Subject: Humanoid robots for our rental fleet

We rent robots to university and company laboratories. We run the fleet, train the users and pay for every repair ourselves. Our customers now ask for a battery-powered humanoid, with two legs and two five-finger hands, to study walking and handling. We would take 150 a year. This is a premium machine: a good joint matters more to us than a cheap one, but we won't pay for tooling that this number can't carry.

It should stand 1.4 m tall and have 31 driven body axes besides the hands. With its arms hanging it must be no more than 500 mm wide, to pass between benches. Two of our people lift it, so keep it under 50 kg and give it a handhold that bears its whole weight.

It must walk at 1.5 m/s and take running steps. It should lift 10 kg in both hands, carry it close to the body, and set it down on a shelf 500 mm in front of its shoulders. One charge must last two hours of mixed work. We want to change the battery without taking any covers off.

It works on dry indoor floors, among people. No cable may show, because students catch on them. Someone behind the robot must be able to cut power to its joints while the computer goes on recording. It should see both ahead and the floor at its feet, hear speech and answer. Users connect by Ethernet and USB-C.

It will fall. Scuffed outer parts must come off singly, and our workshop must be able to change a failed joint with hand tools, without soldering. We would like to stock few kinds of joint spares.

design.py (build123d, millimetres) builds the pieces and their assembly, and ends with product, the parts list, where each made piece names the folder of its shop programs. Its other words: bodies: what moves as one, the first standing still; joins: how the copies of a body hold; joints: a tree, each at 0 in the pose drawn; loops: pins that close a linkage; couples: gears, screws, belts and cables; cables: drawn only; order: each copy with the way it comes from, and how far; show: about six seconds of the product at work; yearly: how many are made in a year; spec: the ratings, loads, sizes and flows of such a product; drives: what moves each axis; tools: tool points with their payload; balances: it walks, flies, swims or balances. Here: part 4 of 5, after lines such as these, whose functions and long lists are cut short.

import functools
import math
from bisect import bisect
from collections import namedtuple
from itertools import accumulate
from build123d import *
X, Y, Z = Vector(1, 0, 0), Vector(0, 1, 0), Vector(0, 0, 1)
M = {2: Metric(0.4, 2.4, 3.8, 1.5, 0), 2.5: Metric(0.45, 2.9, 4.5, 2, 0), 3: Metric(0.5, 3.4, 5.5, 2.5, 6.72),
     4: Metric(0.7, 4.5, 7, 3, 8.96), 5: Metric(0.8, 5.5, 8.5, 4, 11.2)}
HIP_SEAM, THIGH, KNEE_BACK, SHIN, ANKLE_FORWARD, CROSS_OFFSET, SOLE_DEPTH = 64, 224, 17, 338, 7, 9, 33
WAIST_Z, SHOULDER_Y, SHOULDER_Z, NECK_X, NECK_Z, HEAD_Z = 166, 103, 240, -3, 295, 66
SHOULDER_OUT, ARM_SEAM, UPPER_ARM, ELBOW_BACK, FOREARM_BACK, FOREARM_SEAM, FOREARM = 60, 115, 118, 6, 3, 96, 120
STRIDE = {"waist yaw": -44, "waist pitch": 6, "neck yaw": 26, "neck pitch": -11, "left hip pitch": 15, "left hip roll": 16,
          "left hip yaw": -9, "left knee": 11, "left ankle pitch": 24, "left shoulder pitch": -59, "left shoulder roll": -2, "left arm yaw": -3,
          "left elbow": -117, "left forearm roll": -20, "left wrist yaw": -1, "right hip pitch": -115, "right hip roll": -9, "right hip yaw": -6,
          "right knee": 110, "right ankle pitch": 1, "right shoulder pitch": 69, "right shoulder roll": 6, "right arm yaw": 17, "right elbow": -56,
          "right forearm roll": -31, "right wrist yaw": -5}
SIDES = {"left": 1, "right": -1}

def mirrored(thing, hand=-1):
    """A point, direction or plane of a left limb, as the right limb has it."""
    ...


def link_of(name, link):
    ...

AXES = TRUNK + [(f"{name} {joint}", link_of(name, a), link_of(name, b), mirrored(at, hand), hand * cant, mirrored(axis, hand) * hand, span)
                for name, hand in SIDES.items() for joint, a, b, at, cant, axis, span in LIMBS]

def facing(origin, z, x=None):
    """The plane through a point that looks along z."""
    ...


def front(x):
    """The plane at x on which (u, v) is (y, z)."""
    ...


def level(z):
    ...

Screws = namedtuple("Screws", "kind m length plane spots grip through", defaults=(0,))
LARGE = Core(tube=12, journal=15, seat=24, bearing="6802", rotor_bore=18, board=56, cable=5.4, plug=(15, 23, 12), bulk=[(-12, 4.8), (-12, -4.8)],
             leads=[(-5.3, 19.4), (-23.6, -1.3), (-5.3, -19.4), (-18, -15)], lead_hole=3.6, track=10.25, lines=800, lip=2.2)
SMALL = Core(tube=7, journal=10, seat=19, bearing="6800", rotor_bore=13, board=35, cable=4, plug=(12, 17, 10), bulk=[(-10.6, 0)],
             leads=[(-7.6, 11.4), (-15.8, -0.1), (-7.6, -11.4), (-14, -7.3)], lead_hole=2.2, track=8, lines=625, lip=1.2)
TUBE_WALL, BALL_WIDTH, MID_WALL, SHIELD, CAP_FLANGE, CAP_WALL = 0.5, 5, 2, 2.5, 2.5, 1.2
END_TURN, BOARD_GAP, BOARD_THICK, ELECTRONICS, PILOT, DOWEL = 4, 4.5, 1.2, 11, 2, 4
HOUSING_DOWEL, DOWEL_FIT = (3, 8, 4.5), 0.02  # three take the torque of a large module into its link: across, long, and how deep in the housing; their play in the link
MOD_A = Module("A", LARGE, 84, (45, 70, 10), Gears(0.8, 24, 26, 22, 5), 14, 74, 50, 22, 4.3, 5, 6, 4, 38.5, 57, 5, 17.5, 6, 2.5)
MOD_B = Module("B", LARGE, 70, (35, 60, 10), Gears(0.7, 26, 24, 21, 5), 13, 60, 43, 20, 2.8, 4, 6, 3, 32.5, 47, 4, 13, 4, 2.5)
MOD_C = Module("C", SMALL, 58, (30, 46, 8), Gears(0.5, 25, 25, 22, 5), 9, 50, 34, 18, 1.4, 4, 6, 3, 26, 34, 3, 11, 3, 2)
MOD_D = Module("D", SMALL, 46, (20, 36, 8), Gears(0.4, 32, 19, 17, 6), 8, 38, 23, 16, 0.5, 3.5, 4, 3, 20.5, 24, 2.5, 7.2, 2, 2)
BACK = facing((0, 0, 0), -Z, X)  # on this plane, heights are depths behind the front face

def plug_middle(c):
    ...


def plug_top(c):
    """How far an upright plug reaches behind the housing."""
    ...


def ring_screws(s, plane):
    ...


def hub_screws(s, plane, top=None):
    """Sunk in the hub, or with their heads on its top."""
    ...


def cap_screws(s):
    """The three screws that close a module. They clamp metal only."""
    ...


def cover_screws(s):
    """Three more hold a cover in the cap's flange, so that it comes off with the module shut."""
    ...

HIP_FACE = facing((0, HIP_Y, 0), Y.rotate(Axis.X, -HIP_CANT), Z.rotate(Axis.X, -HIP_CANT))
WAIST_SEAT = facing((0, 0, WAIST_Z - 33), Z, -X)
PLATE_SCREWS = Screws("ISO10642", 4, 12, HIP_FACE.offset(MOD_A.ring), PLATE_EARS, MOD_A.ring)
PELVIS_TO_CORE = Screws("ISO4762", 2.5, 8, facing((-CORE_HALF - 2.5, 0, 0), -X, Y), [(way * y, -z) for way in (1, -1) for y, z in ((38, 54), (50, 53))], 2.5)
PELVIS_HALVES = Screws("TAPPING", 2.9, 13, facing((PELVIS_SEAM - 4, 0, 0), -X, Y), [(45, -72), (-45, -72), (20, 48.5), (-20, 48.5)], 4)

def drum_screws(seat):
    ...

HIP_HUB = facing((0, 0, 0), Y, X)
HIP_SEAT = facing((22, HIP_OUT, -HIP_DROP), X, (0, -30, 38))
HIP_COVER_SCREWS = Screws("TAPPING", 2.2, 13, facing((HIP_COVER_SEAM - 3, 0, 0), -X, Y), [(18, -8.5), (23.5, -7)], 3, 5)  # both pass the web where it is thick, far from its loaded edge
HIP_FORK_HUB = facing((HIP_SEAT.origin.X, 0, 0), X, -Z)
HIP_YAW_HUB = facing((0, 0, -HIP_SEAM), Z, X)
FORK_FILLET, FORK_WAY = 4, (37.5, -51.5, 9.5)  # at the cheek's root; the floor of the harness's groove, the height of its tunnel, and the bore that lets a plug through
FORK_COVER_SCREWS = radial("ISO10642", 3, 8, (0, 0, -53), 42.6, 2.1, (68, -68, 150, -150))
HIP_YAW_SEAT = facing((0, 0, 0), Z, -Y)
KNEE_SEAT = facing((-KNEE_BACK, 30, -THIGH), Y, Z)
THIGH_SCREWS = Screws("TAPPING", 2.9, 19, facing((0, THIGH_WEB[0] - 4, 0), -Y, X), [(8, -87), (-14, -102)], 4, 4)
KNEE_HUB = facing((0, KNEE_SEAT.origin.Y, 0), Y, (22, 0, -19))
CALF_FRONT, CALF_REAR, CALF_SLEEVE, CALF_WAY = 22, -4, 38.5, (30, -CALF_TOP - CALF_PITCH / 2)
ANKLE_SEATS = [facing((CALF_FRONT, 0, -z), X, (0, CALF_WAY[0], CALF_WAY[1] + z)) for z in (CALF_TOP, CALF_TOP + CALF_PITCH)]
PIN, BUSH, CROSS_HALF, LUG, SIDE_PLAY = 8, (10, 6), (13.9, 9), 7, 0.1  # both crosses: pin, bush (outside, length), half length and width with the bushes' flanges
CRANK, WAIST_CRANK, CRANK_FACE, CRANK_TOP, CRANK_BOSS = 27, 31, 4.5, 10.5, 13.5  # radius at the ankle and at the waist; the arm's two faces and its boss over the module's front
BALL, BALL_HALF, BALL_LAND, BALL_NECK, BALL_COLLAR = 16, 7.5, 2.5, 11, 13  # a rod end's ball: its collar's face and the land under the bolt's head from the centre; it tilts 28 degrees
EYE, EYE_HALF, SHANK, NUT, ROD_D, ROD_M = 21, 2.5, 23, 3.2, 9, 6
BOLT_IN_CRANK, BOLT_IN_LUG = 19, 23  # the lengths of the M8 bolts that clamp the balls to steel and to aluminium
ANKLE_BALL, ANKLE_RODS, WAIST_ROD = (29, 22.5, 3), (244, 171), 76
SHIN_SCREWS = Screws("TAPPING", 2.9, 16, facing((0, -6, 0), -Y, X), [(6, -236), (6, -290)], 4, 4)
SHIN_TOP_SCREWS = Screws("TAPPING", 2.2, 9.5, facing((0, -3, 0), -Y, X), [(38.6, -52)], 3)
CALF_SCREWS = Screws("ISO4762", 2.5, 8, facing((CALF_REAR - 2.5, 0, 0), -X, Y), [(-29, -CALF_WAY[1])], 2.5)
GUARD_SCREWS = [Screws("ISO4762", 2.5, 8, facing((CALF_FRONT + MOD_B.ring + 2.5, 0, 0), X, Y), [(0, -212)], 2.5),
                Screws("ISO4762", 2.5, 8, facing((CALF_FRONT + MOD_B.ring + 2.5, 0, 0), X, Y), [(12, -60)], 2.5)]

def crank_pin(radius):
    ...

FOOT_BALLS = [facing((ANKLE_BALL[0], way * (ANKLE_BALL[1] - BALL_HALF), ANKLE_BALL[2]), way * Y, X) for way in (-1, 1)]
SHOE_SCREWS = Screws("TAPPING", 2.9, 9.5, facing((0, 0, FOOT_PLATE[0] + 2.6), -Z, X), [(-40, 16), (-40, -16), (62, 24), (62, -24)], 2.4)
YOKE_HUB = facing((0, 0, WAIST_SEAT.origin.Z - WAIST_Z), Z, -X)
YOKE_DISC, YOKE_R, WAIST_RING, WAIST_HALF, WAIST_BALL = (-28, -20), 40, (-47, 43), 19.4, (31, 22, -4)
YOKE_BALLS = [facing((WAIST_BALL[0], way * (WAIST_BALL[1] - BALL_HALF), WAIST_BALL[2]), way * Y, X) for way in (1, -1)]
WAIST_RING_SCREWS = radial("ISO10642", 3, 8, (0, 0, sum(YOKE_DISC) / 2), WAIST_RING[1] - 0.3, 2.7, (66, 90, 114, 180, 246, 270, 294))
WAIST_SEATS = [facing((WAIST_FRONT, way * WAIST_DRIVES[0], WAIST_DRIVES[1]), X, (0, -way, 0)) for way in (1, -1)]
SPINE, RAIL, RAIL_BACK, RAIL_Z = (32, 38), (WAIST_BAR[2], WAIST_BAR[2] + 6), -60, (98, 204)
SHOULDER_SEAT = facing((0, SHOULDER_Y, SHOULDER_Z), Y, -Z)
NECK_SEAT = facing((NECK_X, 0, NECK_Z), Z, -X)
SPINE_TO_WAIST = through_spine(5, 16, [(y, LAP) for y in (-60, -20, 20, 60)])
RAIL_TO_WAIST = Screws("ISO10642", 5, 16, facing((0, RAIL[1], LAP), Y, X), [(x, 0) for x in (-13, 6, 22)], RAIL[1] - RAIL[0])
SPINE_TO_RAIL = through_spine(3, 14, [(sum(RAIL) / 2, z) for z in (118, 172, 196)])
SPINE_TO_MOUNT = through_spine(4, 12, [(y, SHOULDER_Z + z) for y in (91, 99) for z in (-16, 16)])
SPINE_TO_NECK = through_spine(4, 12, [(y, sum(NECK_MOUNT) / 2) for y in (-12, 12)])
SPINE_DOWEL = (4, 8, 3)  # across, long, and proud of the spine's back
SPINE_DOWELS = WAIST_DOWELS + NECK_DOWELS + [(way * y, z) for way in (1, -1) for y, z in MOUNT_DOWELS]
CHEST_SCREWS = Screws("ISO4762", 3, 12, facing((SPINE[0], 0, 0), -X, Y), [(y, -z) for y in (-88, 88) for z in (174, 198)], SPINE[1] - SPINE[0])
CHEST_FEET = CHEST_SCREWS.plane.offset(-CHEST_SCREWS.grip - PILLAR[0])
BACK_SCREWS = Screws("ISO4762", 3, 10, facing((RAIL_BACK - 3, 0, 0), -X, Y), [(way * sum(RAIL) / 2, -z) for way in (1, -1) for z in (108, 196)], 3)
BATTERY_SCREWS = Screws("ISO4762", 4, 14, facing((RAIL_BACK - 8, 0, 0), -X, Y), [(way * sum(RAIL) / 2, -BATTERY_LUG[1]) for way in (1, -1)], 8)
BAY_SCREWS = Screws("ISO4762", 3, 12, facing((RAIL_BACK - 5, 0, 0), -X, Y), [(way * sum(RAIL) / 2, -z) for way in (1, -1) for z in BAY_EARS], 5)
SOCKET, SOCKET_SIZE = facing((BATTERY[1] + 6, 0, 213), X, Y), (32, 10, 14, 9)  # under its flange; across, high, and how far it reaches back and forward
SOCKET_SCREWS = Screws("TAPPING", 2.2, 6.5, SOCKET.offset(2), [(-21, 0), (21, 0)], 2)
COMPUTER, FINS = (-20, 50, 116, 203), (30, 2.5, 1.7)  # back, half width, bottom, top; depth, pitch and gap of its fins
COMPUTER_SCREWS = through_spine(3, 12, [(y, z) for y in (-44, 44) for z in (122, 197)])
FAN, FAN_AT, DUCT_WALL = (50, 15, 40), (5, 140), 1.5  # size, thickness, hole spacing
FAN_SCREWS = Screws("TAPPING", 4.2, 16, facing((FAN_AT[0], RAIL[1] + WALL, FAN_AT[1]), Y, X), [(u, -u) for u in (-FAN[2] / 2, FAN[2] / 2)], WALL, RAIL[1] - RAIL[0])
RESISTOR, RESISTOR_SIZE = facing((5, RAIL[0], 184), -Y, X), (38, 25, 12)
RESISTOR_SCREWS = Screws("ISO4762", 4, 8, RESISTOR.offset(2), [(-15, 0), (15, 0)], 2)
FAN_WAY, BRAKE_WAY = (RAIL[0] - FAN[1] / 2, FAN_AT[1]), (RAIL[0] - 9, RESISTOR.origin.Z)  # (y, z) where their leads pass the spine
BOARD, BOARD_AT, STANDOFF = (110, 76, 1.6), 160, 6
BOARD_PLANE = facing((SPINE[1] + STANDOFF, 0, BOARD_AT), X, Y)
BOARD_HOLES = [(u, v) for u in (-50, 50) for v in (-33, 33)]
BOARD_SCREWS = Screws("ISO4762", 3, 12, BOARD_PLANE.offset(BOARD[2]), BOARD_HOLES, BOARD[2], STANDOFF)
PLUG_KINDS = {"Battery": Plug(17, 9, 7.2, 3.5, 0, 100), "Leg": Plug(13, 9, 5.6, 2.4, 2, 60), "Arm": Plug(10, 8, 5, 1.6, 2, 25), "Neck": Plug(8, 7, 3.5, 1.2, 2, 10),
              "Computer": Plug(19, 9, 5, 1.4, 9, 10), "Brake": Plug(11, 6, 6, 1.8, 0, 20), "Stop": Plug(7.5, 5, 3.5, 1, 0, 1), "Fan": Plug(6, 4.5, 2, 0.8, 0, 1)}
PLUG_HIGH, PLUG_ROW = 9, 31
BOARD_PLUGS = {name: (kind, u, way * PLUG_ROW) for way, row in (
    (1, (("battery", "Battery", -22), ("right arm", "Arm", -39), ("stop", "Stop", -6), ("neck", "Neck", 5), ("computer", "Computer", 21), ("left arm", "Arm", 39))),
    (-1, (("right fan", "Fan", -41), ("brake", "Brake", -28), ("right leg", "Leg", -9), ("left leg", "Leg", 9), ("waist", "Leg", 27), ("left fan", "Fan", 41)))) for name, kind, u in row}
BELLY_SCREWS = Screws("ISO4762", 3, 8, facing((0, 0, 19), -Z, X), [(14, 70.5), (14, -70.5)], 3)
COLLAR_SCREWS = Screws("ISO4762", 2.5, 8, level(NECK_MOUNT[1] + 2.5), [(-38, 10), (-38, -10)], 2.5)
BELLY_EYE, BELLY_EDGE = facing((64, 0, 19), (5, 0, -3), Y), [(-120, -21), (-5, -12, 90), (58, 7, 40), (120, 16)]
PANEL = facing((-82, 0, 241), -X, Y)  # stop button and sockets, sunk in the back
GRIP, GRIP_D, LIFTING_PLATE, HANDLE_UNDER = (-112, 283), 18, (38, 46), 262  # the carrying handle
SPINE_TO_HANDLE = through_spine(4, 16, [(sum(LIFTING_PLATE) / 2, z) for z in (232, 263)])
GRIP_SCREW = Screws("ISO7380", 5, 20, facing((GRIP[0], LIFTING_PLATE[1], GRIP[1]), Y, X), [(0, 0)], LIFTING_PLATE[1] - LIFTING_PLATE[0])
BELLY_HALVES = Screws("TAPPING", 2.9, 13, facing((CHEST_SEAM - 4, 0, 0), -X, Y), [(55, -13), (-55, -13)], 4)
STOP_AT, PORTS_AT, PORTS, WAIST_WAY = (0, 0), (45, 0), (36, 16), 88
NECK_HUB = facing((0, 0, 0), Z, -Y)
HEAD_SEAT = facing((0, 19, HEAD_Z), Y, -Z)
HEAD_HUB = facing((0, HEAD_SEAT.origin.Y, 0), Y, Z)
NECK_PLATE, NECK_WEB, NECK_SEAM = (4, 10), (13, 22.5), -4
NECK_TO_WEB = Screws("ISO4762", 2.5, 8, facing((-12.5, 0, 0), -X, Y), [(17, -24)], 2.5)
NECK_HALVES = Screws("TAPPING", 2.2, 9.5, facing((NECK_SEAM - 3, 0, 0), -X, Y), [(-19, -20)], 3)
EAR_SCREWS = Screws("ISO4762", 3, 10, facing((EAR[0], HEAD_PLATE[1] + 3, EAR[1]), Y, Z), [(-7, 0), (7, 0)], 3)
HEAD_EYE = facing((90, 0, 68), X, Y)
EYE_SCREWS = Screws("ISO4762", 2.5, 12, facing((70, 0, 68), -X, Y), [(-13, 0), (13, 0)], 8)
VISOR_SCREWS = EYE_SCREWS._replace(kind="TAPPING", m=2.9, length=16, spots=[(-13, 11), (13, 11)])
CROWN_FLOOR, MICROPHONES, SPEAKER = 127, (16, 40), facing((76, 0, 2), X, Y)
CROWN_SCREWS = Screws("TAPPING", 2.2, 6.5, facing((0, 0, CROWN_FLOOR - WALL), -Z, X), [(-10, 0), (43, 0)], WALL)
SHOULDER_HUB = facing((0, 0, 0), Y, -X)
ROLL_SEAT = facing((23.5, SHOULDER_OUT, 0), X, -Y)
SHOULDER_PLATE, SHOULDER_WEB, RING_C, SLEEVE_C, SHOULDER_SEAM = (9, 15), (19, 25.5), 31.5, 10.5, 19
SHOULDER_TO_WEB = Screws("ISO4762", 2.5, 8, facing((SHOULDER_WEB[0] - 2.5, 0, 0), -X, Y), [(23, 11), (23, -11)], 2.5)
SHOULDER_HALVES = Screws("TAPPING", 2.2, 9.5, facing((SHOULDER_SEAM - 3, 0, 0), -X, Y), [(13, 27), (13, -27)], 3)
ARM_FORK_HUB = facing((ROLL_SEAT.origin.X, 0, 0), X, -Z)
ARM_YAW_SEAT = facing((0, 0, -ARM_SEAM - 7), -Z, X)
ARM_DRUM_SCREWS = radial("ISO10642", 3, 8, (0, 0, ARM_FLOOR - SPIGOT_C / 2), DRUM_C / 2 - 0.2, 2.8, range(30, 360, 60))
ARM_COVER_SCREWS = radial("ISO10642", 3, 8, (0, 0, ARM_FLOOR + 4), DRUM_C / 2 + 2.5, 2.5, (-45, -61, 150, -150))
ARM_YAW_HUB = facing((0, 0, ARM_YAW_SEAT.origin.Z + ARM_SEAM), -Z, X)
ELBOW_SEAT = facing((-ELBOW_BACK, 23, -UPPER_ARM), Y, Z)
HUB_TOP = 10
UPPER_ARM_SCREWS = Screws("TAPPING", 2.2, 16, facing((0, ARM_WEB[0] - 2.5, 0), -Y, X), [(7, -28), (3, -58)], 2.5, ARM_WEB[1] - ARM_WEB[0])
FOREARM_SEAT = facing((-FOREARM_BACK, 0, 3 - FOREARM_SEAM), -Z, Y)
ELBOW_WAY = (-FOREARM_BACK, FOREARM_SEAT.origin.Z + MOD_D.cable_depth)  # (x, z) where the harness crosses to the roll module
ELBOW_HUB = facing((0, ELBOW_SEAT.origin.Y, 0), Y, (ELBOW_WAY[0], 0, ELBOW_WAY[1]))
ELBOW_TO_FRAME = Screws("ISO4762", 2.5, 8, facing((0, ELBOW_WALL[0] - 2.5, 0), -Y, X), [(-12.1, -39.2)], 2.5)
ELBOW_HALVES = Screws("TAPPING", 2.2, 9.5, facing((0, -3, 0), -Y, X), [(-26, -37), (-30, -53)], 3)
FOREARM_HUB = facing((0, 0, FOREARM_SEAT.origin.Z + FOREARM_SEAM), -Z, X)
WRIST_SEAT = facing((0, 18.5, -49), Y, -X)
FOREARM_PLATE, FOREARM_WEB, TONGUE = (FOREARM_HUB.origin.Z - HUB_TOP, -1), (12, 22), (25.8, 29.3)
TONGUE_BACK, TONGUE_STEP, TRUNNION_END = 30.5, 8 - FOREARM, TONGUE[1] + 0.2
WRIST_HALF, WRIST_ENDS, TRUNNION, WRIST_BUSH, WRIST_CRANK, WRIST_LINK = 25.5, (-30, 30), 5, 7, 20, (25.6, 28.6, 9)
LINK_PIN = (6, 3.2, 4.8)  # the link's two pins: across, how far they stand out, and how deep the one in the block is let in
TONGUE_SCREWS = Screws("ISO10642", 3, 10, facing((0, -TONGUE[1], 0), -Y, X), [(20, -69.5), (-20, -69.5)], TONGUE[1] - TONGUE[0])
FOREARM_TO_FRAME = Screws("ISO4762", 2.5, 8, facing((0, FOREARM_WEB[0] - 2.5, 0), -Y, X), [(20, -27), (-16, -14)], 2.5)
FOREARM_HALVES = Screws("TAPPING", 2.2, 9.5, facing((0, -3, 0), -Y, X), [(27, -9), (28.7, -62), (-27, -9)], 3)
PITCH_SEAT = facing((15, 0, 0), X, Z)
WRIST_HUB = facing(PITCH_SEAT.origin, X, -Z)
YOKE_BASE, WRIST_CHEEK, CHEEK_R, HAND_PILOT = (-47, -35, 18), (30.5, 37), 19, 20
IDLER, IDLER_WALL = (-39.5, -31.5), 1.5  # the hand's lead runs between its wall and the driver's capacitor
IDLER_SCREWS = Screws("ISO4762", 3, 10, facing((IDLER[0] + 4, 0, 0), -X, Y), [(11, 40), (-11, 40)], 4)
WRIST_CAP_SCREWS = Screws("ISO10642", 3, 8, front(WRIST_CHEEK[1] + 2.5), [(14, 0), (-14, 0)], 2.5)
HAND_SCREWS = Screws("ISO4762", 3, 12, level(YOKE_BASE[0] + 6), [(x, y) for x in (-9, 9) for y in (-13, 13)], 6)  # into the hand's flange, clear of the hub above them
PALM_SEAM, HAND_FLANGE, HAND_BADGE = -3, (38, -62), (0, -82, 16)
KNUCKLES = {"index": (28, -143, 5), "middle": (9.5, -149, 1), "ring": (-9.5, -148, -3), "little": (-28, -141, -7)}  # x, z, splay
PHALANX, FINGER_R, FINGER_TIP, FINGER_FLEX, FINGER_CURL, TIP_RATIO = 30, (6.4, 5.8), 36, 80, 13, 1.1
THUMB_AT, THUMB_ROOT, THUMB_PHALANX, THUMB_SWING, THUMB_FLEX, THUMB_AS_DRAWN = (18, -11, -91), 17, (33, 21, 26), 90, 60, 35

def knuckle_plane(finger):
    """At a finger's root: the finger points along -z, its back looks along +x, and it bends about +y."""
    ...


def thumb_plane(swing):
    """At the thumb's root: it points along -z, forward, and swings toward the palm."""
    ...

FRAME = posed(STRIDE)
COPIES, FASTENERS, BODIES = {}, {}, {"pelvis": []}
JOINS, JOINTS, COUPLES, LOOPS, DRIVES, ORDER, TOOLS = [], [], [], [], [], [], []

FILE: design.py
# At the waist and at each ankle the controller keeps pitch and roll together within the ellipse through their ends. There the rod ends tilt 27 degrees at most,
# and the ankle's rods pass cranks, frame and covers with 1.5 mm or more to spare.
RATING = {"waist yaw": (70, 12), "waist pitch": (100, 10), "waist roll": (75, 10), "neck yaw": (12, 8), "neck pitch": (12, 8),
          "hip pitch": (140, 16), "hip roll": (105, 14), "hip yaw": (70, 14), "knee": (140, 16), "ankle pitch": (100, 12), "ankle roll": (50, 12),
          "shoulder pitch": (45, 12), "shoulder roll": (45, 12), "arm yaw": (35, 12), "elbow": (45, 12), "forearm roll": (12, 10),
          "wrist yaw": (10, 10), "wrist pitch": (10, 10)}
# Where two modules share an axis through their cranks: the least N m at the axis for one N m of each. A module gives a third of its peak for long.
LEVER = {"waist pitch": 1.7, "waist roll": 1.2, "ankle pitch": 1.6, "ankle roll": 1.2}


def listed(vector):
    return [round(c, 5) for c in vector]


def put(piece, body, place):
    """Lays one more copy of a piece in a body, and gives its name."""
    COPIES.setdefault(piece, []).append(place)
    copy = f"{piece}-{len(COPIES[piece])}"
    BODIES.setdefault(body, []).append(copy)
    return copy


def copies(name, piece):
    return [place * piece for place in COPIES[name]]


def aside(name, steps):
    """Builds a group on the bench, and gives its name."""
    ORDER.append({"group": name, "steps": steps})
    return "@" + name


def joined(how, base, *others):
    JOINS.extend([other, base, how] for other in others)


class Link:
    """A body with its own frame. What is given for the left is mirrored for the right."""

    def __init__(self, name, limb="", frame=None, hand=None):
        self.name, self.limb = link_of(limb, name), limb
        self.hand, self.frame = hand or SIDES.get(limb, 1), frame or FRAME[self.name]

    def place(self, where=Plane.XY):
        return self.frame * (mirrored(where, self.hand).location if isinstance(where, Plane) else where)

    def point(self, at=(0, 0, 0)):
        return (self.frame * Pos(mirrored(at, self.hand))).position

    def way(self, direction):
        return (self.point(direction) - self.point()).normalized()

    def put(self, piece, where=Plane.XY):
        """A piece that has a left and a right hand is named with a star."""
        return put(piece.replace("*", " " + self.limb), self.name, self.place(where))

    def bring(self, steps, things, direction=None, travel=0):
        things = [things] if isinstance(things, str) else things
        if isinstance(direction, list):
            steps.append({"put": things, "path": [listed(self.way(leg) * leg.length) for leg in direction]})
        else:
            steps.append({"put": things, "from": listed(self.way(direction)), "travel": travel} if travel else {"put": things})

    def fit(self, steps, piece, direction=None, travel=0, where=Plane.XY):
        copy = self.put(piece, where)
        self.bring(steps, copy, direction, travel)
        return copy

    def screw(self, steps, *sets, reach=15):  # each metric screw has a patch of thread locker
        for s in sets:
            name = f"Screw {s.kind} {'' if s.kind == 'TAPPING' else 'M'}{s.m}x{s.length}"
            FASTENERS[name] = s[:3]
            heads = [self.put(name, s.plane.shift_origin(s.plane.from_local_coords(spot))) for spot in s.spots]
            self.bring(steps, heads, s.plane.z_dir, s.length + reach)

    def part(self, name, where):
        """Another body, whose frame lies on this one."""
        return Link(name, self.limb, self.place(where))

    def hinge(self, name, moves, at, axis, **more):
        JOINTS.append({"name": link_of(self.limb, name), "type": "hinge", "on": self.name, "moves": moves.name, "at": listed(self.point(at)),
                       "axis": listed(self.way(axis) * self.hand), **more})

    def turned_over(self, height=0):
        """Where a piece lies that is the same above and below this height, and serves left and right."""
        return Pos(0, 0, height) * Rot(90 - 90 * self.hand, 0, 0) * Pos(0, 0, -height)


for joint, carrier, link, _, _, axis, span in AXES:
    JOINTS.append({"name": joint, "type": "hinge", "on": carrier, "moves": link, "at": listed(FRAME[link].position),
                   "axis": listed(Link(link).way(axis)), "range": [end - STRIDE.get(joint, 0) for end in span]})


def module(s, axis, carrier, seat, output, hub, turns=None, together=None, low=False):
    """Builds a joint module on the bench. It drives this axis, by the joint that it turns if that is another."""
    c, steps, joint = s.core, [], link_of(carrier.limb, turns or axis)
    case, out = Link(carrier.name, frame=carrier.place(seat)), Link(output.name, frame=output.place(hub))
    rotor, rear = Link(joint + " rotor", frame=case.frame), BACK.offset(s.length)
    bearing = lambda depth: [case.put(f"Bearing {c.bearing} outer", level(-depth)), rotor.put(f"Bearing {c.bearing} inner", level(-depth))]

    housing = case.fit(steps, f"Housing {s.name}")
    case.bring(steps, near := bearing(s.wall + 1 + BALL_WIDTH), -Z, 60)
    shaft = rotor.fit(steps, f"Rotor shaft {s.name}", -Z, 50)
    case.bring(steps, motor := [case.put(f"Stator {s.name}"), rotor.put(f"Rotor {s.name}")], -Z, 40)
    case.bring(steps, far := bearing(s.length + 1), -Z, 20)
    shield = case.fit(steps, f"Shield {s.name}", -Z, 20)
    joined("glue", shaft, motor[1], rotor.fit(steps, f"Code wheel {c.board}", -Z, 20, rear))
    case.bring(steps, gears := [case.put(f"Ring gear {s.name}"), rotor.put(f"Sun {s.name}"), out.put(f"Planets {s.name}")], Z, 40)
    flange = out.fit(steps, f"Flange {s.name}", Z, 20)
    case.bring(steps, races := [case.put(f"Outer race {s.name}"), out.put(f"Inner race {s.name}")], Z, 20)
    tube = out.fit(steps, f"Encoder tube {s.name}", Z, 70)
    if c is LARGE:
        joined("glue", shield, case.fit(steps, "Gap pad", -Z, 20, rear.offset(BOARD_GAP)))
    driver, top = case.fit(steps, f"Driver {c.board}", -Z, 20, rear.offset(BOARD_GAP)), rear.offset(BOARD_GAP + BOARD_THICK)
    case.screw(steps, Screws("ISO4762", 2, 5, top, s.board_spots, BOARD_THICK))
    joined("glue", tube, flange, out.fit(steps, f"Output magnet {c.board}", -Z, 20, rear))
    joined("solder", driver, case.fit(steps, f"{'Low plug' if low else 'Plug'} {c.board}", -Z, 20, top))  # only the socket is soldered; its plugs pull off
    case.fit(steps, f"Cap {s.name}", -Z, 30)
    case.screw(steps, cap_screws(s), reach=35)
    if s.dowel_spots:
        case.bring(steps, dowels := [case.put("Housing dowel", Pos(*spot, -HOUSING_DOWEL[2])) for spot in s.dowel_spots], Z, 15)
        joined("press", housing, *dowels)
    joined("press", housing, near[0], races[0])  # the rotor's front bearing sits with a light fit against its shoulder
    joined("press", shaft, near[1], far[1])
    joined("glue", shaft, gears[1])  # retaining compound takes up the play of the sun's flats and of the ring gear's lugs
    joined("press", flange, gears[2], races[1])
    joined("glue", shield, far[0])
    joined("glue", housing, motor[0], gears[0])

    follows = next(j for j in JOINTS if j["name"] == joint)
    JOINTS.append({"name": rotor.name, "type": "hinge", "on": carrier.name, "moves": rotor.name, "at": listed(case.point()), "axis": follows["axis"]})
    COUPLES.append({"follows": rotor.name, "drive": joint, "ratio": s.gears.ratio if follows["on"] == carrier.name else -s.gears.ratio, "between": gears[1:], "unit": True})
    peak, speed = RATING[axis]
    DRIVES.append({"joint": link_of(carrier.limb, axis), "by": motor, "rated": round(s.peak / 3 * LEVER.get(axis, 1), 1), "peak": peak, "speed": round(math.degrees(speed)),
                   **({"with": link_of(carrier.limb, together)} if together else {})})
    return aside(joint + " module", steps)


def mount(steps, s, axis, carrier, seat, output, hub, path=None, **more):
    """Slides a module into its seat from behind, and screws it home."""
    carrier.bring(steps, module(s, axis, carrier, seat, output, hub, **more), path or -seat.z_dir, s.overall + 30)
    carrier.screw(steps, ring_screws(s, seat))


def cover(steps, piece, s, carrier, seat):
    """Screws a cover to the cap of a module that is mounted and plugged in."""
    case = Link(carrier.name, frame=carrier.place(seat))
    case.fit(steps, piece, -Z, 40)
    case.screw(steps, cover_screws(s), reach=40)


def attach(steps, link, things, s, hub, top=None):
    """Sets a link on a module's output, and screws it home."""
    link.bring(steps, things, hub.z_dir, 70)
    link.screw(steps, hub_screws(s, hub, top))


def ball_bolts(steps, link, length, *faces):
    for face in faces:
        link.fit(steps, f"Ball bolt {length}", face.z_dir, length + 15, face.offset(BALL_HALF + BALL_LAND))


def crank_drive(steps, name, axis, together, carrier, seat, side_y, arm, rod, driven, ball, **more):
    """A module with its crank, and the rod from there to a ball on the driven link. arm, rod: the piece and its length."""
    (arm, radius), (rod, length), pin_face = arm, rod, crank_pin(arm[1])
    case, far = carrier.place(seat), driven.point(ball.origin + ball.z_dir * BALL_HALF)
    aim = (case.inverse() * Pos(far)).position
    span, reach = math.hypot(aim.X, aim.Y), math.sqrt(length ** 2 - (aim.Z - pin_face.origin.Z - BALL_HALF) ** 2)
    swing = math.degrees(math.acos((radius ** 2 + span ** 2 - reach ** 2) / (2 * radius * span)))
    ways = [case * Rot(0, 0, math.degrees(math.atan2(aim.Y, aim.X)) + turn) for turn in (swing, -swing)]
    crank = Link(link_of(carrier.limb, name + " crank"), frame=max(ways, key=lambda w: ((w * Pos(X)).position - w.position).dot(carrier.way(Y * side_y))))
    carrier.hinge(name + " crank", crank, seat.origin, seat.z_dir)
    mount(steps, MOD_B, axis, carrier, seat, crank, Plane.XY, turns=name + " crank", together=together, **more)
    attach(steps, crank, crank.put(arm), MOD_B, Plane.XY)

    near, bench = crank.point(pin_face.origin + Z * BALL_HALF), []
    along = (far - near).normalized()
    ends = [Link(link_of(carrier.limb, name + " rod"), frame=facing(at, way, pin - way * pin.dot(way)).location)
            for at, way, pin in ((near, along, crank.way(Z)), (far, -along, driven.way(ball.z_dir)))]
    ends[0].fit(bench, rod)
    for end, link, face in zip(ends, (crank, driven), (pin_face, ball)):
        end.fit(bench, "Nut", -Z, 20, level(SHANK))
        end.bring(bench, [end.put("Rod eye"), link.put("Rod ball", face.offset(BALL_HALF))], -Z, 20)
    JOINTS.append({"name": ends[0].name, "type": "ball", "on": crank.name, "moves": ends[0].name, "at": listed(near), "axis": listed(along)})
    LOOPS.append({"type": "ball", "between": [ends[0].name, driven.name], "at": listed(far)})
    carrier.bring(steps, aside(ends[0].name, bench), X, 40)
    ball_bolts(steps, crank, BOLT_IN_CRANK, pin_face)


def bushed(steps, link, frame, centre, way, inside, mouth):
    """Presses the two bushes of a cross's pin into their lugs, from within the fork and up to their flanges. mouth: where the fork is open."""
    for out in (way, -way):
        joined("press", frame, link.fit(steps, "Bush", [-out * (BUSH[1] + 1), mouth * 30], where=facing(Vector(centre) + out * (inside + SIDE_PLAY), out, Z)))


def pinned(steps, link, cross, centre, way, length):
    joined("press", cross, link.fit(steps, f"Pin 8x{length}", way, length + 15, facing(Vector(centre) - way * length / 2, way, Z)))


def build_pelvis(steps):
    pelvis, yoke, bench = Link("pelvis"), Link("yoke"), []
    pelvis.fit(steps, "Pelvis core")
    pelvis.fit(bench, "Yaw drum", where=WAIST_SEAT)
    mount(bench, MOD_B, "waist yaw", pelvis, WAIST_SEAT, yoke, YOKE_HUB)
    pelvis.bring(steps, aside("waist drum", bench), Z, 40)
    pelvis.screw(steps, *drum_screws(WAIST_SEAT))
    for limb in SIDES:
        half, bench = Link("pelvis", limb), []
        half.fit(bench, "Hip plate", where=HIP_FACE)
        mount(bench, MOD_A, "hip pitch", half, HIP_FACE, Link("hip", limb), HIP_HUB)
        half.bring(steps, aside(f"{limb} hip plate", bench), HIP_FACE.z_dir, 90)
        half.screw(steps, PLATE_SCREWS)
    pelvis.fit(steps, "Pelvis back", -X, 70)
    pelvis.screw(steps, PELVIS_TO_CORE)
    pelvis.fit(steps, "Pelvis front", X, 70)
    pelvis.screw(steps, PELVIS_HALVES, reach=45)

def build_leg(steps, limb):
    hip, fork, thigh, shin, cross, foot = (Link(name, limb) for name in ("hip", "hip fork", "thigh", "shin", "ankle cross", "foot"))
    attach(steps, hip, hip.put("Hip bracket*"), MOD_A, HIP_HUB)
    hip.fit(steps, "Hip lobe*", X, 40)
    hip.fit(steps, "Hip cover*", -X, 80)
    hip.screw(steps, HIP_COVER_SCREWS, reach=60)
    mount(steps, MOD_B, "hip roll", hip, HIP_SEAT, fork, HIP_FORK_HUB)
    cover(steps, "Hip cap", MOD_B, hip, HIP_SEAT)

    thigh.fit(bench := [], "Yaw drum", where=HIP_YAW_SEAT)
    mount(bench, MOD_B, "hip yaw", thigh, HIP_YAW_SEAT, fork, HIP_YAW_HUB)
    attach(bench, fork, fork.put("Hip fork"), MOD_B, HIP_YAW_HUB)
    attach(steps, fork, aside(f"{limb} hip fork with drum", bench), MOD_B, HIP_FORK_HUB)
    fork.fit(steps, "Hip fork cheek", X, 50)
    fork.fit(steps, "Hip fork skirt", -X, 70)
    fork.screw(steps, *FORK_COVER_SCREWS)

    thigh.fit(bench := [], "Thigh frame*")
    mount(bench, MOD_A, "knee", thigh, KNEE_SEAT, shin, KNEE_HUB)
    cover(bench, "Knee cap", MOD_A, thigh, KNEE_SEAT)
    thigh.bring(steps, aside(f"{limb} thigh with knee", bench), -Z, 40)
    thigh.screw(steps, *drum_screws(HIP_YAW_SEAT))
    thigh.fit(steps, "Outer thigh cover*", Y, 60)
    thigh.fit(steps, "Inner thigh cover*", -Y, 60)
    thigh.screw(steps, THIGH_SCREWS, reach=40)

    plate = foot.fit(sole := [], "Foot plate")
    bushed(sole, foot, plate, (0, 0, 0), X, CROSS_HALF[0], Z)
    pinned(sole, cross, piece := cross.fit(sole, "Ankle cross", Z, 30), (0, 0, -CROSS_OFFSET), -X, 40)
    bushed(bench := [], shin, shin.fit(bench, "Shin frame*"), (ANKLE_FORWARD, 0, -SHIN), Y, CROSS_HALF[1], -Z)
    shin.bring(bench, aside(f"{limb} foot with cross", sole), -Z, 40)
    pinned(bench, cross, piece, (0, 0, 0), Y, 30)
    crank_drive(bench, "lower ankle", "ankle roll", "ankle pitch", shin, ANKLE_SEATS[1], 1, ("Ankle crank", CRANK), ("Short ankle rod", ANKLE_RODS[1]), foot, FOOT_BALLS[1], low=True)
    crank_drive(bench, "upper ankle", "ankle pitch", "ankle roll", shin, ANKLE_SEATS[0], -1, ("Ankle crank", CRANK), ("Long ankle rod", ANKLE_RODS[0]), foot, FOOT_BALLS[0], low=True)
    ball_bolts(bench, foot, BOLT_IN_LUG, *FOOT_BALLS)
    shin.fit(bench, "Calf pod", -X, 60, shin.turned_over(CALF_WAY[1]))
    shin.screw(bench, CALF_SCREWS, reach=45)
    attach(steps, shin, aside(f"{limb} lower leg", bench), MOD_A, KNEE_HUB)
    shin.fit(steps, "Outer shin cover*", Y, 60)
    shin.fit(steps, "Inner shin cover*", -Y, 60)
    shin.screw(steps, SHIN_SCREWS, SHIN_TOP_SCREWS, reach=40)
    shin.fit(steps, "Shin guard*", X, 50)
    shin.screw(steps, *GUARD_SCREWS, reach=35)
    foot.fit(steps, "Shoe vamp", X, 150)
    foot.fit(steps, "Shoe heel", -X, 70)
    foot.screw(steps, SHOE_SCREWS)
    joined("glue", plate, foot.fit(steps, "Sole", -Z, 30))


def build_waist(steps):
    yoke, cross, torso, bench = Link("yoke"), Link("waist cross"), Link("torso"), []
    attach(steps, yoke, frame := yoke.put("Yoke"), MOD_B, YOKE_HUB)
    yoke.fit(steps, "Waist ring", Z, 70)
    yoke.screw(steps, *WAIST_RING_SCREWS)
    bushed(steps, yoke, frame, (0, 0, 0), Y, WAIST_HALF, Z)
    pinned(steps, cross, piece := cross.fit(steps, "Waist cross", Z, 30, Rot(180, 0, 0)), (0, 0, 0), Y, 50)
    bushed(bench, torso, torso.fit(bench, "Waist frame"), (0, 0, 0), X, CROSS_HALF[0], -Z)
    crank_drive(bench, "left waist", "waist pitch", "waist roll", torso, WAIST_SEATS[0], -1, ("Waist crank", WAIST_CRANK), ("Waist rod", WAIST_ROD), yoke, YOKE_BALLS[0])
    crank_drive(bench, "right waist", "waist roll", "waist pitch", torso, WAIST_SEATS[1], 1, ("Waist crank", WAIST_CRANK), ("Waist rod", WAIST_ROD), yoke, YOKE_BALLS[1])
    torso.bring(steps, aside("waist drives", bench), Z, 60)
    pinned(steps, cross, piece, (0, 0, CROSS_OFFSET), -X, 40)
    ball_bolts(steps, yoke, BOLT_IN_LUG, *YOKE_BALLS)
    belly = torso.fit(bench := [], "Belly front")
    joined("glue", belly, torso.fit(bench, "Belly camera", -BELLY_EYE.z_dir, 30, BELLY_EYE.offset(-3)))
    torso.bring(steps, aside("belly with camera", bench), [Z * -7, X * 120])
    torso.screw(steps, BELLY_SCREWS, reach=30)
    torso.fit(steps, "Belly back", -X, 60)
    torso.screw(steps, BELLY_HALVES, reach=40)


def build_torso(steps):
    torso, bench = Link("torso"), []
    spine, dowels = torso.fit(bench, "Spine"), front(SPINE[0] - SPINE_DOWEL[2]).location
    torso.bring(bench, pins := [torso.put("Dowel", dowels * Pos(*spot)) for spot in SPINE_DOWELS], -X, 15)
    joined("press", spine, *pins)
    torso.bring(steps, aside("spine with dowels", bench), X, 20)
    torso.screw(steps, SPINE_TO_WAIST)
    torso.fit(steps, "Computer", -X, 70)
    torso.screw(steps, COMPUTER_SCREWS)
    board = torso.fit(bench := [], "Power board", where=BOARD_PLANE)
    for kind, u, v in BOARD_PLUGS.values():
        joined("solder", board, torso.fit(bench, f"{kind} plug", X, 15, BOARD_PLANE.offset(BOARD[2]).location * Pos(u, v)))
    torso.bring(steps, [torso.put("Standoff", BOARD_PLANE.offset(-STANDOFF).location * Pos(*spot)) for spot in BOARD_HOLES], X, 15)
    torso.bring(steps, aside("power board with plugs", bench), X, 20)
    torso.screw(steps, BOARD_SCREWS)
    off_dowels = [-X * (SPINE_DOWEL[2] + 1), Z * 80]
    for limb in SIDES:
        half, bench = Link("torso", limb), []
        half.fit(bench, "Rail*")
        if limb == "right":
            half.fit(bench, "Brake resistor", -Y, 20, RESISTOR)
            half.screw(bench, RESISTOR_SCREWS)
        half.fit(bench, "Fan", -Y, 30, FAN_SCREWS.plane.offset(-FAN_SCREWS.grip - FAN_SCREWS.through))
        half.fit(bench, "Vent hood*", Y, 30)
        half.screw(bench, FAN_SCREWS, reach=20)
        half.bring(steps, aside(f"{limb} rail with fan", bench), Y, 60)
        half.screw(steps, RAIL_TO_WAIST, SPINE_TO_RAIL, reach=20)
        half.fit(steps, "Lifting plate", Z, 40, Pos(0, (half.hand - 1) * sum(LIFTING_PLATE) / 2, 0))
        half.screw(steps, SPINE_TO_HANDLE)
        half.fit(bench := [], "Shoulder mount", where=half.turned_over(SHOULDER_Z))
        mount(bench, MOD_C, "shoulder pitch", half, SHOULDER_SEAT, Link("shoulder", limb), SHOULDER_HUB)
        half.bring(steps, aside(f"{limb} shoulder drive", bench), off_dowels)
        half.screw(steps, SPINE_TO_MOUNT)
    torso.fit(bench := [], "Neck mount")
    mount(bench, MOD_D, "neck yaw", torso, NECK_SEAT, Link("neck"), NECK_HUB)
    torso.bring(steps, aside("neck drive", bench), off_dowels)
    torso.screw(steps, SPINE_TO_NECK)
    torso.fit(steps, "Grip", Z, 30, facing((GRIP[0], 0, GRIP[1]), Y, X))
    for limb in SIDES:
        Link("torso", limb).screw(steps, GRIP_SCREW)
    torso.fit(steps, "Collar", Z, 60)
    torso.screw(steps, COLLAR_SCREWS, reach=25)


def close_torso(steps):
    """The shells go on last, and come off again with head, arms and handle in place."""
    torso = Link("torso")
    bay = torso.fit(bench := [], "Battery bay")
    torso.fit(bench, "Battery socket", X, 70, SOCKET)
    torso.screw(bench, SOCKET_SCREWS)
    torso.bring(steps, aside("battery bay with socket", bench), -X, 130)
    torso.screw(steps, BAY_SCREWS)
    chest, feet = torso.fit(bench := [], "Chest"), [CHEST_FEET.location * Pos(*spot) for spot in CHEST_SCREWS.spots]
    torso.bring(bench, inserts := [torso.put("Insert", foot) for foot in feet], -X, 15)
    joined("press", chest, *inserts)
    torso.bring(bench, [torso.put("Pillar", foot) for foot in feet], -X, 20)
    torso.bring(steps, aside("chest with pillars", bench), X, 160)
    torso.screw(steps, CHEST_SCREWS)
    back = torso.fit(bench := [], "Back")
    torso.fit(bench, "Stop button", -X, 40, PANEL.location * Pos(*STOP_AT))
    torso.fit(bench, "Button nut", X, 25, PANEL.location * Pos(*STOP_AT))
    joined("glue", back, torso.fit(bench, "Ports", -X, 40, PANEL.location * Pos(*PORTS_AT)))
    torso.bring(steps, aside("back with panel", bench), -X, 90)
    torso.screw(steps, BACK_SCREWS, reach=35)
    joined("snap", bay, torso.fit(steps, "Battery", -X, 90))
    torso.screw(steps, BATTERY_SCREWS, reach=25)


def build_head(steps):
    neck, head, bench = Link("neck"), Link("head"), []
    attach(steps, neck, neck.put("Neck bracket"), MOD_D, NECK_HUB, NECK_PLATE[1])
    mount(steps, MOD_D, "neck pitch", neck, HEAD_SEAT, head, HEAD_HUB)
    neck.fit(steps, "Rear neck cover", -X, 40)
    neck.screw(steps, NECK_TO_WEB, reach=20)
    neck.fit(steps, "Front neck cover", X, 50)
    neck.screw(steps, NECK_HALVES, reach=20)
    attach(steps, head, head.put("Head frame"), MOD_D, HEAD_HUB)
    head.fit(steps, "Head camera", X, 30, HEAD_EYE)
    head.screw(steps, EYE_SCREWS)
    visor = head.fit(bench, "Visor")
    joined("glue", visor, head.fit(bench, "Speaker", -X, 30, SPEAKER.offset(-6)))
    head.bring(steps, aside("visor with speaker", bench), X, 70)
    head.screw(steps, VISOR_SCREWS)
    helmet = head.fit(bench := [], "Helmet")
    joined("glue", helmet, head.fit(bench, "Microphones", Z, 25, Pos(MICROPHONES[0], 0, CROWN_FLOOR)))
    head.fit(bench, "Crown", Z, 25)
    head.screw(bench, CROWN_SCREWS)
    head.bring(steps, aside("helmet with crown", bench), -X, 170)
    for limb in SIDES:
        half = Link("head", hand=SIDES[limb])
        half.screw(steps, EAR_SCREWS, reach=45)
        joined("snap", helmet, half.fit(steps, "Ear", Y, 25, EAR_SCREWS.plane))


def build_hand(hand):
    """The bought hand: gives its copies. Six gear motors bend the five fingers and swing the thumb; each tip follows its finger."""
    back = hand.put("Hand back*")
    parts = [back, hand.put("Hand flange"), hand.put("Palm*"), hand.put("Hand drives*"), hand.put("Hand badge", facing((HAND_BADGE[0], 11, HAND_BADGE[1]), Y, X))]

    def digit(name, carrier, holder, root, pieces, length, flex, curl):
        first = carrier.part(name, Plane(root.location * Rot(0, curl, 0)))
        tip = first.part(name + " tip", Plane(Pos(0, 0, -length) * Rot(0, curl * TIP_RATIO, 0)))
        made = [first.put(pieces[0]), tip.put(pieces[1]), tip.put(pieces[2])]
        carrier.hinge(name, first, root.origin, root.y_dir, range=[-curl, flex - curl])
        first.hinge(name + " tip", tip, (0, 0, -length), Y)
        COUPLES.append({"follows": tip.name, "drive": first.name, "ratio": TIP_RATIO, "between": [made[1], made[0]], "unit": True})
        DRIVES.append({"joint": first.name, "by": [holder, made[0]], "rated": 0.4, "peak": 1, "speed": 120})
        parts.extend(made)

    for finger in KNUCKLES:
        digit(finger + " finger", hand, back, knuckle_plane(finger), ("Phalanx", "Fingertip", "Finger pad"), PHALANX, FINGER_FLEX, FINGER_CURL)
    root = hand.part("thumb root", thumb_plane(THUMB_AS_DRAWN))
    parts.append(base := root.put("Thumb root"))
    hand.hinge("thumb root", root, THUMB_AT, -Z, range=[-THUMB_AS_DRAWN, THUMB_SWING - THUMB_AS_DRAWN])
    DRIVES.append({"joint": root.name, "by": [back, base], "rated": 0.4, "peak": 1, "speed": 120})
    digit("thumb", root, base, level(-THUMB_PHALANX[0]), ("Thumb phalanx", "Thumb tip", "Thumb pad"), THUMB_PHALANX[1], THUMB_FLEX, FINGER_CURL / 2)
    TOOLS.append({"on": back, "at": listed(hand.point((0, -25, -110))), "payload_kg": 5})
    return parts


def build_arm(steps, limb):
    shoulder, fork, upper, elbow, forearm, wrist, hand = (Link(name, limb) for name in ("shoulder", "arm fork", "upper arm", "elbow", "forearm", "wrist", "hand"))
    over = shoulder.turned_over()
    attach(steps, shoulder, shoulder.put("Shoulder bracket", over), MOD_C, SHOULDER_HUB, SHOULDER_PLATE[1])
    mount(steps, MOD_C, "shoulder roll", shoulder, ROLL_SEAT, fork, ARM_FORK_HUB)
    shoulder.fit(steps, "Shoulder cover", -X, 80, over)
    shoulder.fit(steps, "Shoulder lobe", X, 40, over)
    shoulder.screw(steps, SHOULDER_TO_WEB, SHOULDER_HALVES, reach=60)

    fork.fit(bench := [], "Arm drum")
    mount(bench, MOD_C, "arm yaw", fork, ARM_YAW_SEAT, upper, ARM_YAW_HUB)
    fork.fit(bench, "Arm fork", Z, 30)
    fork.screw(bench, *ARM_DRUM_SCREWS)
    attach(steps, fork, aside(f"{limb} arm fork with drum", bench), MOD_C, ARM_FORK_HUB)
    fork.fit(steps, "Front arm cover*", X, 60)
    fork.fit(steps, "Rear arm cover*", -X, 60)
    fork.screw(steps, *ARM_COVER_SCREWS, reach=6)

    attach(steps, upper, upper.put("Upper arm frame*"), MOD_C, ARM_YAW_HUB, HUB_TOP)
    mount(steps, MOD_C, "elbow", upper, ELBOW_SEAT, elbow, ELBOW_HUB)
    upper.fit(steps, "Outer upper arm cover*", Y, 50)
    upper.fit(steps, "Inner upper arm cover*", -Y, 50)
    upper.screw(steps, UPPER_ARM_SCREWS, reach=50)

    elbow.fit(bench := [], "Elbow frame*")
    mount(bench, MOD_D, "forearm roll", elbow, FOREARM_SEAT, forearm, FOREARM_HUB, [Z * 6, -Y * 70])
    attach(steps, elbow, aside(f"{limb} elbow with drive", bench), MOD_C, ELBOW_HUB)
    elbow.fit(steps, "Inner elbow cover*", -Y, 70)
    elbow.screw(steps, ELBOW_TO_FRAME, reach=60)
    elbow.fit(steps, "Outer elbow cover*", Y, 50)
    elbow.screw(steps, ELBOW_HALVES, reach=35)

    attach(steps, forearm, frame := forearm.put("Forearm frame*"), MOD_D, FOREARM_HUB, HUB_TOP)
    pivot = lambda y: facing((0, y, -FOREARM), Y, X)
    joined("press", frame, forearm.fit(steps, "Wrist bush", Y, 10, pivot(TONGUE[0])))
    arm = X.rotate(Axis.Y, STRIDE.get(f"{limb} wrist yaw", 0))
    crank = forearm.part("wrist crank", facing(WRIST_SEAT.origin, Y, arm))
    crank.hand = 1
    forearm.hinge("wrist crank", crank, WRIST_SEAT.origin, Y)
    mount(steps, MOD_D, "wrist yaw", forearm, WRIST_SEAT, crank, Plane.XY, turns="wrist crank", low=True)
    attach(steps, crank, crank.put("Wrist crank"), MOD_D, Plane.XY)
    wrist.fit(bench := [], "Wrist block")
    mount(bench, MOD_D, "wrist pitch", wrist, PITCH_SEAT, hand, WRIST_HUB, low=True)
    wrist.bring(steps, aside(f"{limb} wrist block with drive", bench), -Y, 70)
    tongue = forearm.fit(bench := [], "Tongue", where=Rot(0, 0, 90 - 90 * forearm.hand))
    joined("press", tongue, forearm.fit(bench, "Wrist bush", -Y, 10, pivot(-TONGUE[1])))
    forearm.bring(steps, aside(f"{limb} tongue with bush", bench), -Y, 20)
    forearm.screw(steps, TONGUE_SCREWS)
    for way in (Y, -Y):
        wrist.fit(steps, "Link screw", way, 20, facing(way * TRUNNION_END, way, X))
    pins = [Vector(0, WRIST_HALF, z) + arm * WRIST_CRANK for z in (WRIST_SEAT.origin.Z, -FOREARM)]
    link = forearm.part("wrist link", facing(pins[0] + Y * SIDE_PLAY, Y, -Z))
    forearm.bring(steps, link.put("Wrist link"), Y, 15)
    forearm.bring(steps, [put(screw, body.name, forearm.place(facing(pin + Y * LINK_PIN[1], Y, X))) for screw, body, pin in zip(("Link screw", "Link pin"), (crank, wrist), pins)], Y, 20)
    JOINTS.append({"name": link.name, "type": "hinge", "on": crank.name, "moves": link.name, "at": listed(link.point()), "axis": listed(link.way(Z))})
    LOOPS.append({"between": [link.name, wrist.name], "at": listed(forearm.point(pins[1])), "axis": listed(link.way(Z))})
    forearm.fit(steps, "Inner forearm cover*", -Y, 50)
    forearm.screw(steps, FOREARM_TO_FRAME, reach=45)
    forearm.fit(steps, "Outer forearm cover*", Y, 50)
    forearm.screw(steps, FOREARM_HALVES, reach=35)

    hand.fit(bench := [], "Wrist yoke")
    hand.bring(bench, build_hand(hand), -Z, 20)
    hand.screw(bench, HAND_SCREWS)
    attach(steps, hand, aside(f"{limb} hand with yoke", bench), MOD_D, WRIST_HUB)
    hand.fit(steps, "Wrist idler", -X, 20)
    hand.screw(steps, IDLER_SCREWS)
    hand.fit(steps, "Wrist cap", X, 10, front(WRIST_CHEEK[1]))
    hand.screw(steps, WRIST_CAP_SCREWS)


ROBOT = []
build_pelvis(ROBOT)
for limb_side in SIDES:
    build_leg(ROBOT, limb_side)
build_waist(ROBOT)
build_torso(ROBOT)
for limb_side in SIDES:
    build_arm(ROBOT, limb_side)
build_head(ROBOT)
close_torso(ROBOT)
ORDER += ROBOT

# ================================================================ harness
# Supply: 48 V 10 Ah battery (13S2P, with its protection board and thermistor) -> blind-mate socket -> two 10 mm2 leads -> power board. The power key on the back wakes
#   the battery, and the charge socket beside it feeds it, through a lead of their own to that socket.
#   Motor rail, 48 V, 100 A peak, through a 60 A fuse and two switches in series, each five N-channel transistors with a gate driver of its own: 1.1 milliohm in all,
#     6 W hot at 60 A. The stop button opens both, so that one that fails shut does not keep the rail live; the computer reads the button too, and stops the drivers.
#     The second switch closes 0.1 s after a 4.7 ohm resistor has begun to charge the rail. Above 56.4 V a chopper burns the braking power, 17 A behind a 20 A fuse, in the resistor on the right rail.
#     Six harnesses, each two FEP cores and a CAN pair, run from driver to driver behind a time-lag fuse of their own:
#       each leg (6 drivers; the left also the waist's yaw) and waist pitch and roll: 2.5 mm2, 30 A fuse, 60 A for the 0.15 s of a push-off;
#       each arm (7 drivers and the hand): 1 mm2, 16 A fuse, 25 A peak; the neck (2 drivers): 0.5 mm2, 8 A fuse, 10 A peak.
#     The controller shares each harness's current among its joints: none gives its peak torque and its top speed at once.
#     Each driver reads its rotor's code wheel, its output's magnet ring, the rail's voltage, and thermistors in the winding and at its switches; there are no brakes.
#     At power-up it finds the rotor's phase with a weak test current, and the wheel's index mark confirms it.
#     Four CAN FD buses run at 1 kHz to the computer: left leg; right leg and waist; left arm and neck; right arm. Each is a line with 120 ohms at both ends,
#     on the power board or in the free half of a last driver's socket.
#   Logic rail, 48 V, 3 A, through a 5 A fuse, not switched: the computer. Its 5 V USB ports feed and read the belly camera and the sockets on the back.
#     One thin coaxial lead (GMSL, with 12 V on its core) runs through both neck shafts to the head camera, on whose hub hang microphones and speaker.
#   Fan rail, 12 V, 0.5 A, from the board's converter: both fans. The left one blows in and the right one out, through the computer's fins.
# Each lead is made up and tested with its plugs, which pass the hollow shafts. Its sleeves at the edges of holes, its ties to the frames and its slack are not drawn
# Two shafts carry two leads. Through the waist's, 11 wide, both legs' leads run without a jacket, as loose strands that twist freely and fill 30% of it;
#   the second plug passes beside the first leg's strands in a circle of 9.6. In the neck's, 6 wide, the coaxial lead's 2.5 mm plug passes beside the harness.
NECK_LEAD, COAX = 3, 1.4
LEG_STRANDS = [(2.7, 1.5, 1.5), (2.7, -1.5, 1.5), (1.8, 0, 3.6)]  # both cores and the twisted pair: across, and where each lies in the bundle
CABLES = []


def lead(d, *corners):
    """A cable through its corners (link, point), bent there to three diameters where there is room; (link, point, radius) where it lies still and is bent tighter."""
    points, radii = [c[0].point(c[1]) for c in corners], [c[2] if len(c) > 2 else 3 * d for c in corners[1:]]
    runs = [b - a for a, b in zip(points, points[1:])]
    ways = [run.normalized() for run in runs]
    wish = [0, *(r * math.tan(math.radians(a.get_angle(b)) / 2) for a, b, r in zip(ways, ways[1:], radii)), 0]
    room = [min(1, run.length / (a + b + 1e-9)) for run, a, b in zip(runs, wish, wish[1:])]
    reach = [w * min(room[max(k - 1, 0):k + 1]) for k, w in enumerate(wish)]
    through = []
    for k, way in enumerate(ways):
        start, end = points[k] + way * reach[k], points[k + 1] - way * reach[k + 1]
        through.append([corners[k][0].name, listed(start), listed(way)])
        if (end - start).length > 0.5:
            through.append([corners[k + 1][0].name, listed(end), listed(way)])
    CABLES.append({"d": d, "finish": "black rubber", "through": through})


def at_module(link, s, seat, radius, depth, across=0):
    return link, seat.from_local_coords((radius, across, -depth))


def through_module(link, s, seat):
    """From a module's plug to its axis, from where the lead runs through the hollow shaft."""
    return [at_module(link, s, seat, s.core.plug[0], s.cable_depth), (*at_module(link, s, seat, 0, s.cable_depth), 2.4 * s.core.cable)]


def into_side(link, s, seat, start, across=0):
    """From this radius through the slot in the cap to a module's plug."""
    return [at_module(link, s, seat, radius, s.length + 8.3, across) for radius in (start, s.core.plug[1])]


def into_top(link, s, seat, above):
    return [at_module(link, s, seat, plug_middle(s.core), s.length + plug_top(s.core) + high) for high in (above, 0)]


def along(link, *points):
    return [(link, point) for point in points]


def from_board(name, clear=15, across=0, up=0):
    _, u, v = BOARD_PLUGS[name]
    return along(Link("torso"), *(BOARD_PLANE.from_local_coords((u + across, v + up, BOARD[2] + PLUG_HIGH + z)) for z in (0, clear)))

def wire_leg(limb):
    pelvis, torso, hip, fork, thigh, shin = (Link(name, limb) for name in ("pelvis", "torso", "hip", "hip fork", "thigh", "shin"))
    yoke, d, low = Link("yoke", hand=SIDES[limb]), LARGE.cable, WAIST_WAY - 4
    groove, foot = FORK_WAY[0] + d / 2 + 0.3, YOKE_HUB.origin.Z - MOD_B.cable_depth - 1
    to_hip = lambda out=0, across=0: [at_module(pelvis, MOD_A, HIP_FACE, radius, MOD_A.length + 15 + out, across) for radius in (38, LARGE.plug[1])]
    for thick, k, lane in LEG_STRANDS:
        down = [*from_board(f"{limb} leg", 15 - k, SIDES[limb] * (lane - 2), -k), *along(torso, (69 - k, lane, low + k), (-30 - k, lane, low + k), (-30 - k, lane, 5)),
                *along(yoke, (-30 - k, lane, -16 - k), (-k, lane, -16 - k), (-k, lane, foot + k))]
        lead(thick, *down, *([at_module(pelvis, MOD_B, WAIST_SEAT, LARGE.plug[0], MOD_B.cable_depth + 1 - k, -lane - 1)] if limb == "left" else to_hip(2 - lane, k)))
    if limb == "left":
        lead(d, *into_top(pelvis, MOD_B, WAIST_SEAT, 14)[::-1], *to_hip())
    lead(d, *through_module(pelvis, MOD_A, HIP_FACE), (hip, (0, 19.5, 0), 14), *into_side(hip, MOD_B, HIP_SEAT, 47.5))
    lead(d, *through_module(hip, MOD_B, HIP_SEAT), *((fork, at, 8.5) for at in ((groove, 0, 0), (groove, 0, FORK_WAY[1]), (0, 0, FORK_WAY[1]))), *through_module(thigh, MOD_B, HIP_YAW_SEAT)[::-1])
    lead(d, *into_top(thigh, MOD_B, HIP_YAW_SEAT, 60)[::-1], *into_side(thigh, MOD_A, KNEE_SEAT, 48))
    lead(d, *through_module(thigh, MOD_A, KNEE_SEAT), (shin, (0, 43.5, 0), 9), *along(shin, (32, 43.5, -27.5), (39.5, 40, -34.5), (38, 30, -41), (30.5, 28, -51), (30.5, 28, -66), (42, 30, -104), (42, *CALF_WAY), (-12, *CALF_WAY)),
         *into_side(shin, MOD_B, ANKLE_SEATS[0], 47, 2.9))
    lead(d, *into_side(shin, MOD_B, ANKLE_SEATS[0], 43, -2.9)[::-1], *into_side(shin, MOD_B, ANKLE_SEATS[1], 43, 2.9))


def wire_arm(limb):
    torso, shoulder, fork, upper, elbow, forearm, wrist, hand = (Link(name, limb) for name in ("torso", "shoulder", "arm fork", "upper arm", "elbow", "forearm", "wrist", "hand"))
    d, plug = SMALL.cable, SHOULDER_SEAT.from_local_coords((plug_middle(SMALL), 0, 3 - MOD_C.cable_depth))
    lead(d, *from_board(f"{limb} arm", 12), *along(torso, plug + X * 66, plug + X * SMALL.plug[2] / 2))
    lead(d, *through_module(torso, MOD_C, SHOULDER_SEAT), (shoulder, (0, 23, 0)), *into_side(shoulder, MOD_C, ROLL_SEAT, 37))
    lead(d, *through_module(shoulder, MOD_C, ROLL_SEAT), *along(fork, (37, 0, 0), (35, 0, -40)), (fork, (34.5, 0, -55)), *into_top(fork, MOD_C, ARM_YAW_SEAT, 10.5))
    lead(d, *through_module(fork, MOD_C, ARM_YAW_SEAT), (upper, (0, 0, -30)), *into_side(upper, MOD_C, ELBOW_SEAT, 55))
    lead(d, *through_module(upper, MOD_C, ELBOW_SEAT), *along(elbow, (0, 35.5, 0), (ELBOW_WAY[0], 32, ELBOW_WAY[1])), at_module(elbow, MOD_D, FOREARM_SEAT, SMALL.plug[1], MOD_D.cable_depth))
    lead(d, *through_module(elbow, MOD_D, FOREARM_SEAT), *along(forearm, (0, 0, -18), (-22, -12, -24)), *into_side(forearm, MOD_D, WRIST_SEAT, 27.5, 2.5))
    lead(d, *into_side(forearm, MOD_D, WRIST_SEAT, 27, -2.5)[::-1], *along(forearm, (-28, -12, -72), (-20, 0, -82)), *into_side(wrist, MOD_D, PITCH_SEAT, 38))
    lane = IDLER[0] + IDLER_WALL + d / 2 + 0.3
    lead(d, at_module(wrist, MOD_D, PITCH_SEAT, SMALL.plug[0], MOD_D.overall - 1.5), *along(hand, (lane, 0, 2), (lane, 0, -39), (0, 0, -39), (0, 0, HAND_FLANGE[1] + 3)))


def wire_trunk():
    torso, neck, head, right = Link("torso"), Link("neck"), Link("head"), Link("torso", "right")
    d, top, panel = SMALL.cable, COMPUTER[3], lambda spot, depth: PANEL.from_local_coords((*spot, -depth))
    socket, pole = SOCKET.origin + X * SOCKET_SIZE[3], PLUG_KINDS["Battery"].pitch / 2
    for y in (-pole, pole):
        lead(6, *from_board("battery", 14, y), *along(torso, (68, y - 14, socket.Z + 1), (30, y - 7, socket.Z + 1), socket + (8, y - 7, 0), socket + Y * (y - 7)))
    lead(d, *along(torso, panel((PORTS_AT[0] + 13, 0), 18), panel((PORTS_AT[0] + 13, 0), 28), (-42, 40, 250), (-30, 24, 241), (socket.X - 3, 10, 234), (socket.X - 3, 10, socket.Z + SOCKET_SIZE[1] / 2)))
    lead(6, *from_board("computer", 12), *along(torso, (66, 17, 220), (15, 17, 220), (15, 17, top)))
    lead(3, *from_board("stop", 8), *along(torso, (62, -3, 222), (30, -7, 233), (-40, -7, 233), panel(STOP_AT, 36), panel(STOP_AT, 22)))
    lead(d, *along(torso, panel(PORTS_AT, 18), panel(PORTS_AT, 36), (-22, 34, 229), (0, 32, 229), (0, 32, top)))
    lead(3, *along(torso, BELLY_EYE.from_local_coords((0, 0, -15)), BELLY_EYE.from_local_coords((0, 0, -23)), (47, -5, 60), (47, -9, 80), (40, -4.5, WAIST_WAY + 4), (-8, -4.5, WAIST_WAY + 4), (-8, -4.5, COMPUTER[2])))
    for limb in SIDES:
        lead(3, *from_board(f"{limb} fan", 8), *along(Link("torso", limb), (58, *FAN_WAY), (FAN_AT[0] + FAN[0] / 2, *FAN_WAY)))
    lead(d + 1, *from_board("brake", 10), *along(right, (62, *BRAKE_WAY), (RESISTOR.origin.X + 10.5, *BRAKE_WAY)))
    lead(LARGE.cable, *from_board("waist", 10), *along(torso, (62, 14, 104), (52, 2.5, WAIST_WAY + 4), (-12, 2.5, WAIST_WAY + 4), (-26, 14, WAIST_WAY + 4)),
         *(at_module(torso, MOD_B, WAIST_SEATS[0], plug_middle(LARGE), MOD_B.length + 15, across) for across in (-28, -LARGE.plug[2] / 2)))
    lead(LARGE.cable, *(at_module(torso, MOD_B, seat, LARGE.plug[1], MOD_B.length + 18) for seat in WAIST_SEATS))

    lead(NECK_LEAD, *from_board("neck", 12), (torso, (66, 4, 228)), *into_top(torso, MOD_D, NECK_SEAT, 13))
    lane, beside = 0.6, 1.9  # harness and camera lead lie side by side in the yaw shaft
    lead(NECK_LEAD, *(at_module(torso, MOD_D, NECK_SEAT, radius, MOD_D.cable_depth) for radius in (SMALL.plug[0], lane)), (torso, (NECK_X - lane, 0, NECK_Z + 18)), *into_side(neck, MOD_D, HEAD_SEAT, 33))
    rear = lambda y: HEAD_EYE.from_local_coords((y, 0, -12))
    lead(COAX, *along(torso, (12, 8, top), (12, 8, 236), (NECK_X + beside, 0, 238), (NECK_X + beside, 0, NECK_Z + 18)), (neck, (9, -20, 33)),
         *(at_module(neck, MOD_D, HEAD_SEAT, radius, MOD_D.overall + depth, across) for radius, depth, across in ((21, -2, -9), (18, 2, -9), (0, 6, 0))),
         *along(head, (0, 40, 0), (40, 36, 50), rear(34) - X * 20, rear(34)))
    lead(3, *along(head, rear(-34), rear(-34) - X * 15, (MICROPHONES[0], 0, 105), (MICROPHONES[0], 0, CROWN_FLOOR)))
    lead(3, *along(head, rear(-28), rear(-28) - X * 10, (55, -10, 20), SPEAKER.origin - X * 20, SPEAKER.origin - X * 6))


wire_trunk()
for limb_side in SIDES:
    wire_leg(limb_side)
    wire_arm(limb_side)

# ================================================================ pieces
ALLOY, GREY, SILVER, BLACK = "aluminium 7075-T6", "#4c4b4c paint", "#b9bbc0 paint", "#1c1d20 paint"
ANODISED, RESIN_BLACK = "dark grey anodised aluminium", "black plastic"
HAND = "five-finger hand, 11 joints, 6 motors with planetary gearbox, 48 V"
PIECES = {name: {"bought": name.removeprefix("Screw "), "finish": "blackened steel"} for name in FASTENERS}


def handed(names):
    return [name.replace("*", " " + limb) for name in names.split(", ") for limb in (SIDES if "*" in name else [""])]


def made(material, finish, names):
    PIECES.update({name: {"folder": name.lower().replace(" ", "_"), "material": material, "finish": finish} for name in handed(names)})


def bought(what, material, finish, names, **more):
    PIECES.update({name: {"bought": what, "material": material, "finish": finish, **more} for name in handed(names)})


def tapped_for(s):
    start = s.grip + s.through
    return [{"male": False, "d": s.m, "pitch": M[s.m].pitch, "from": listed(s.plane.from_local_coords((*spot, -start))),
             "to": listed(s.plane.from_local_coords((*spot, -s.length - 1)))} for spot in s.spots]
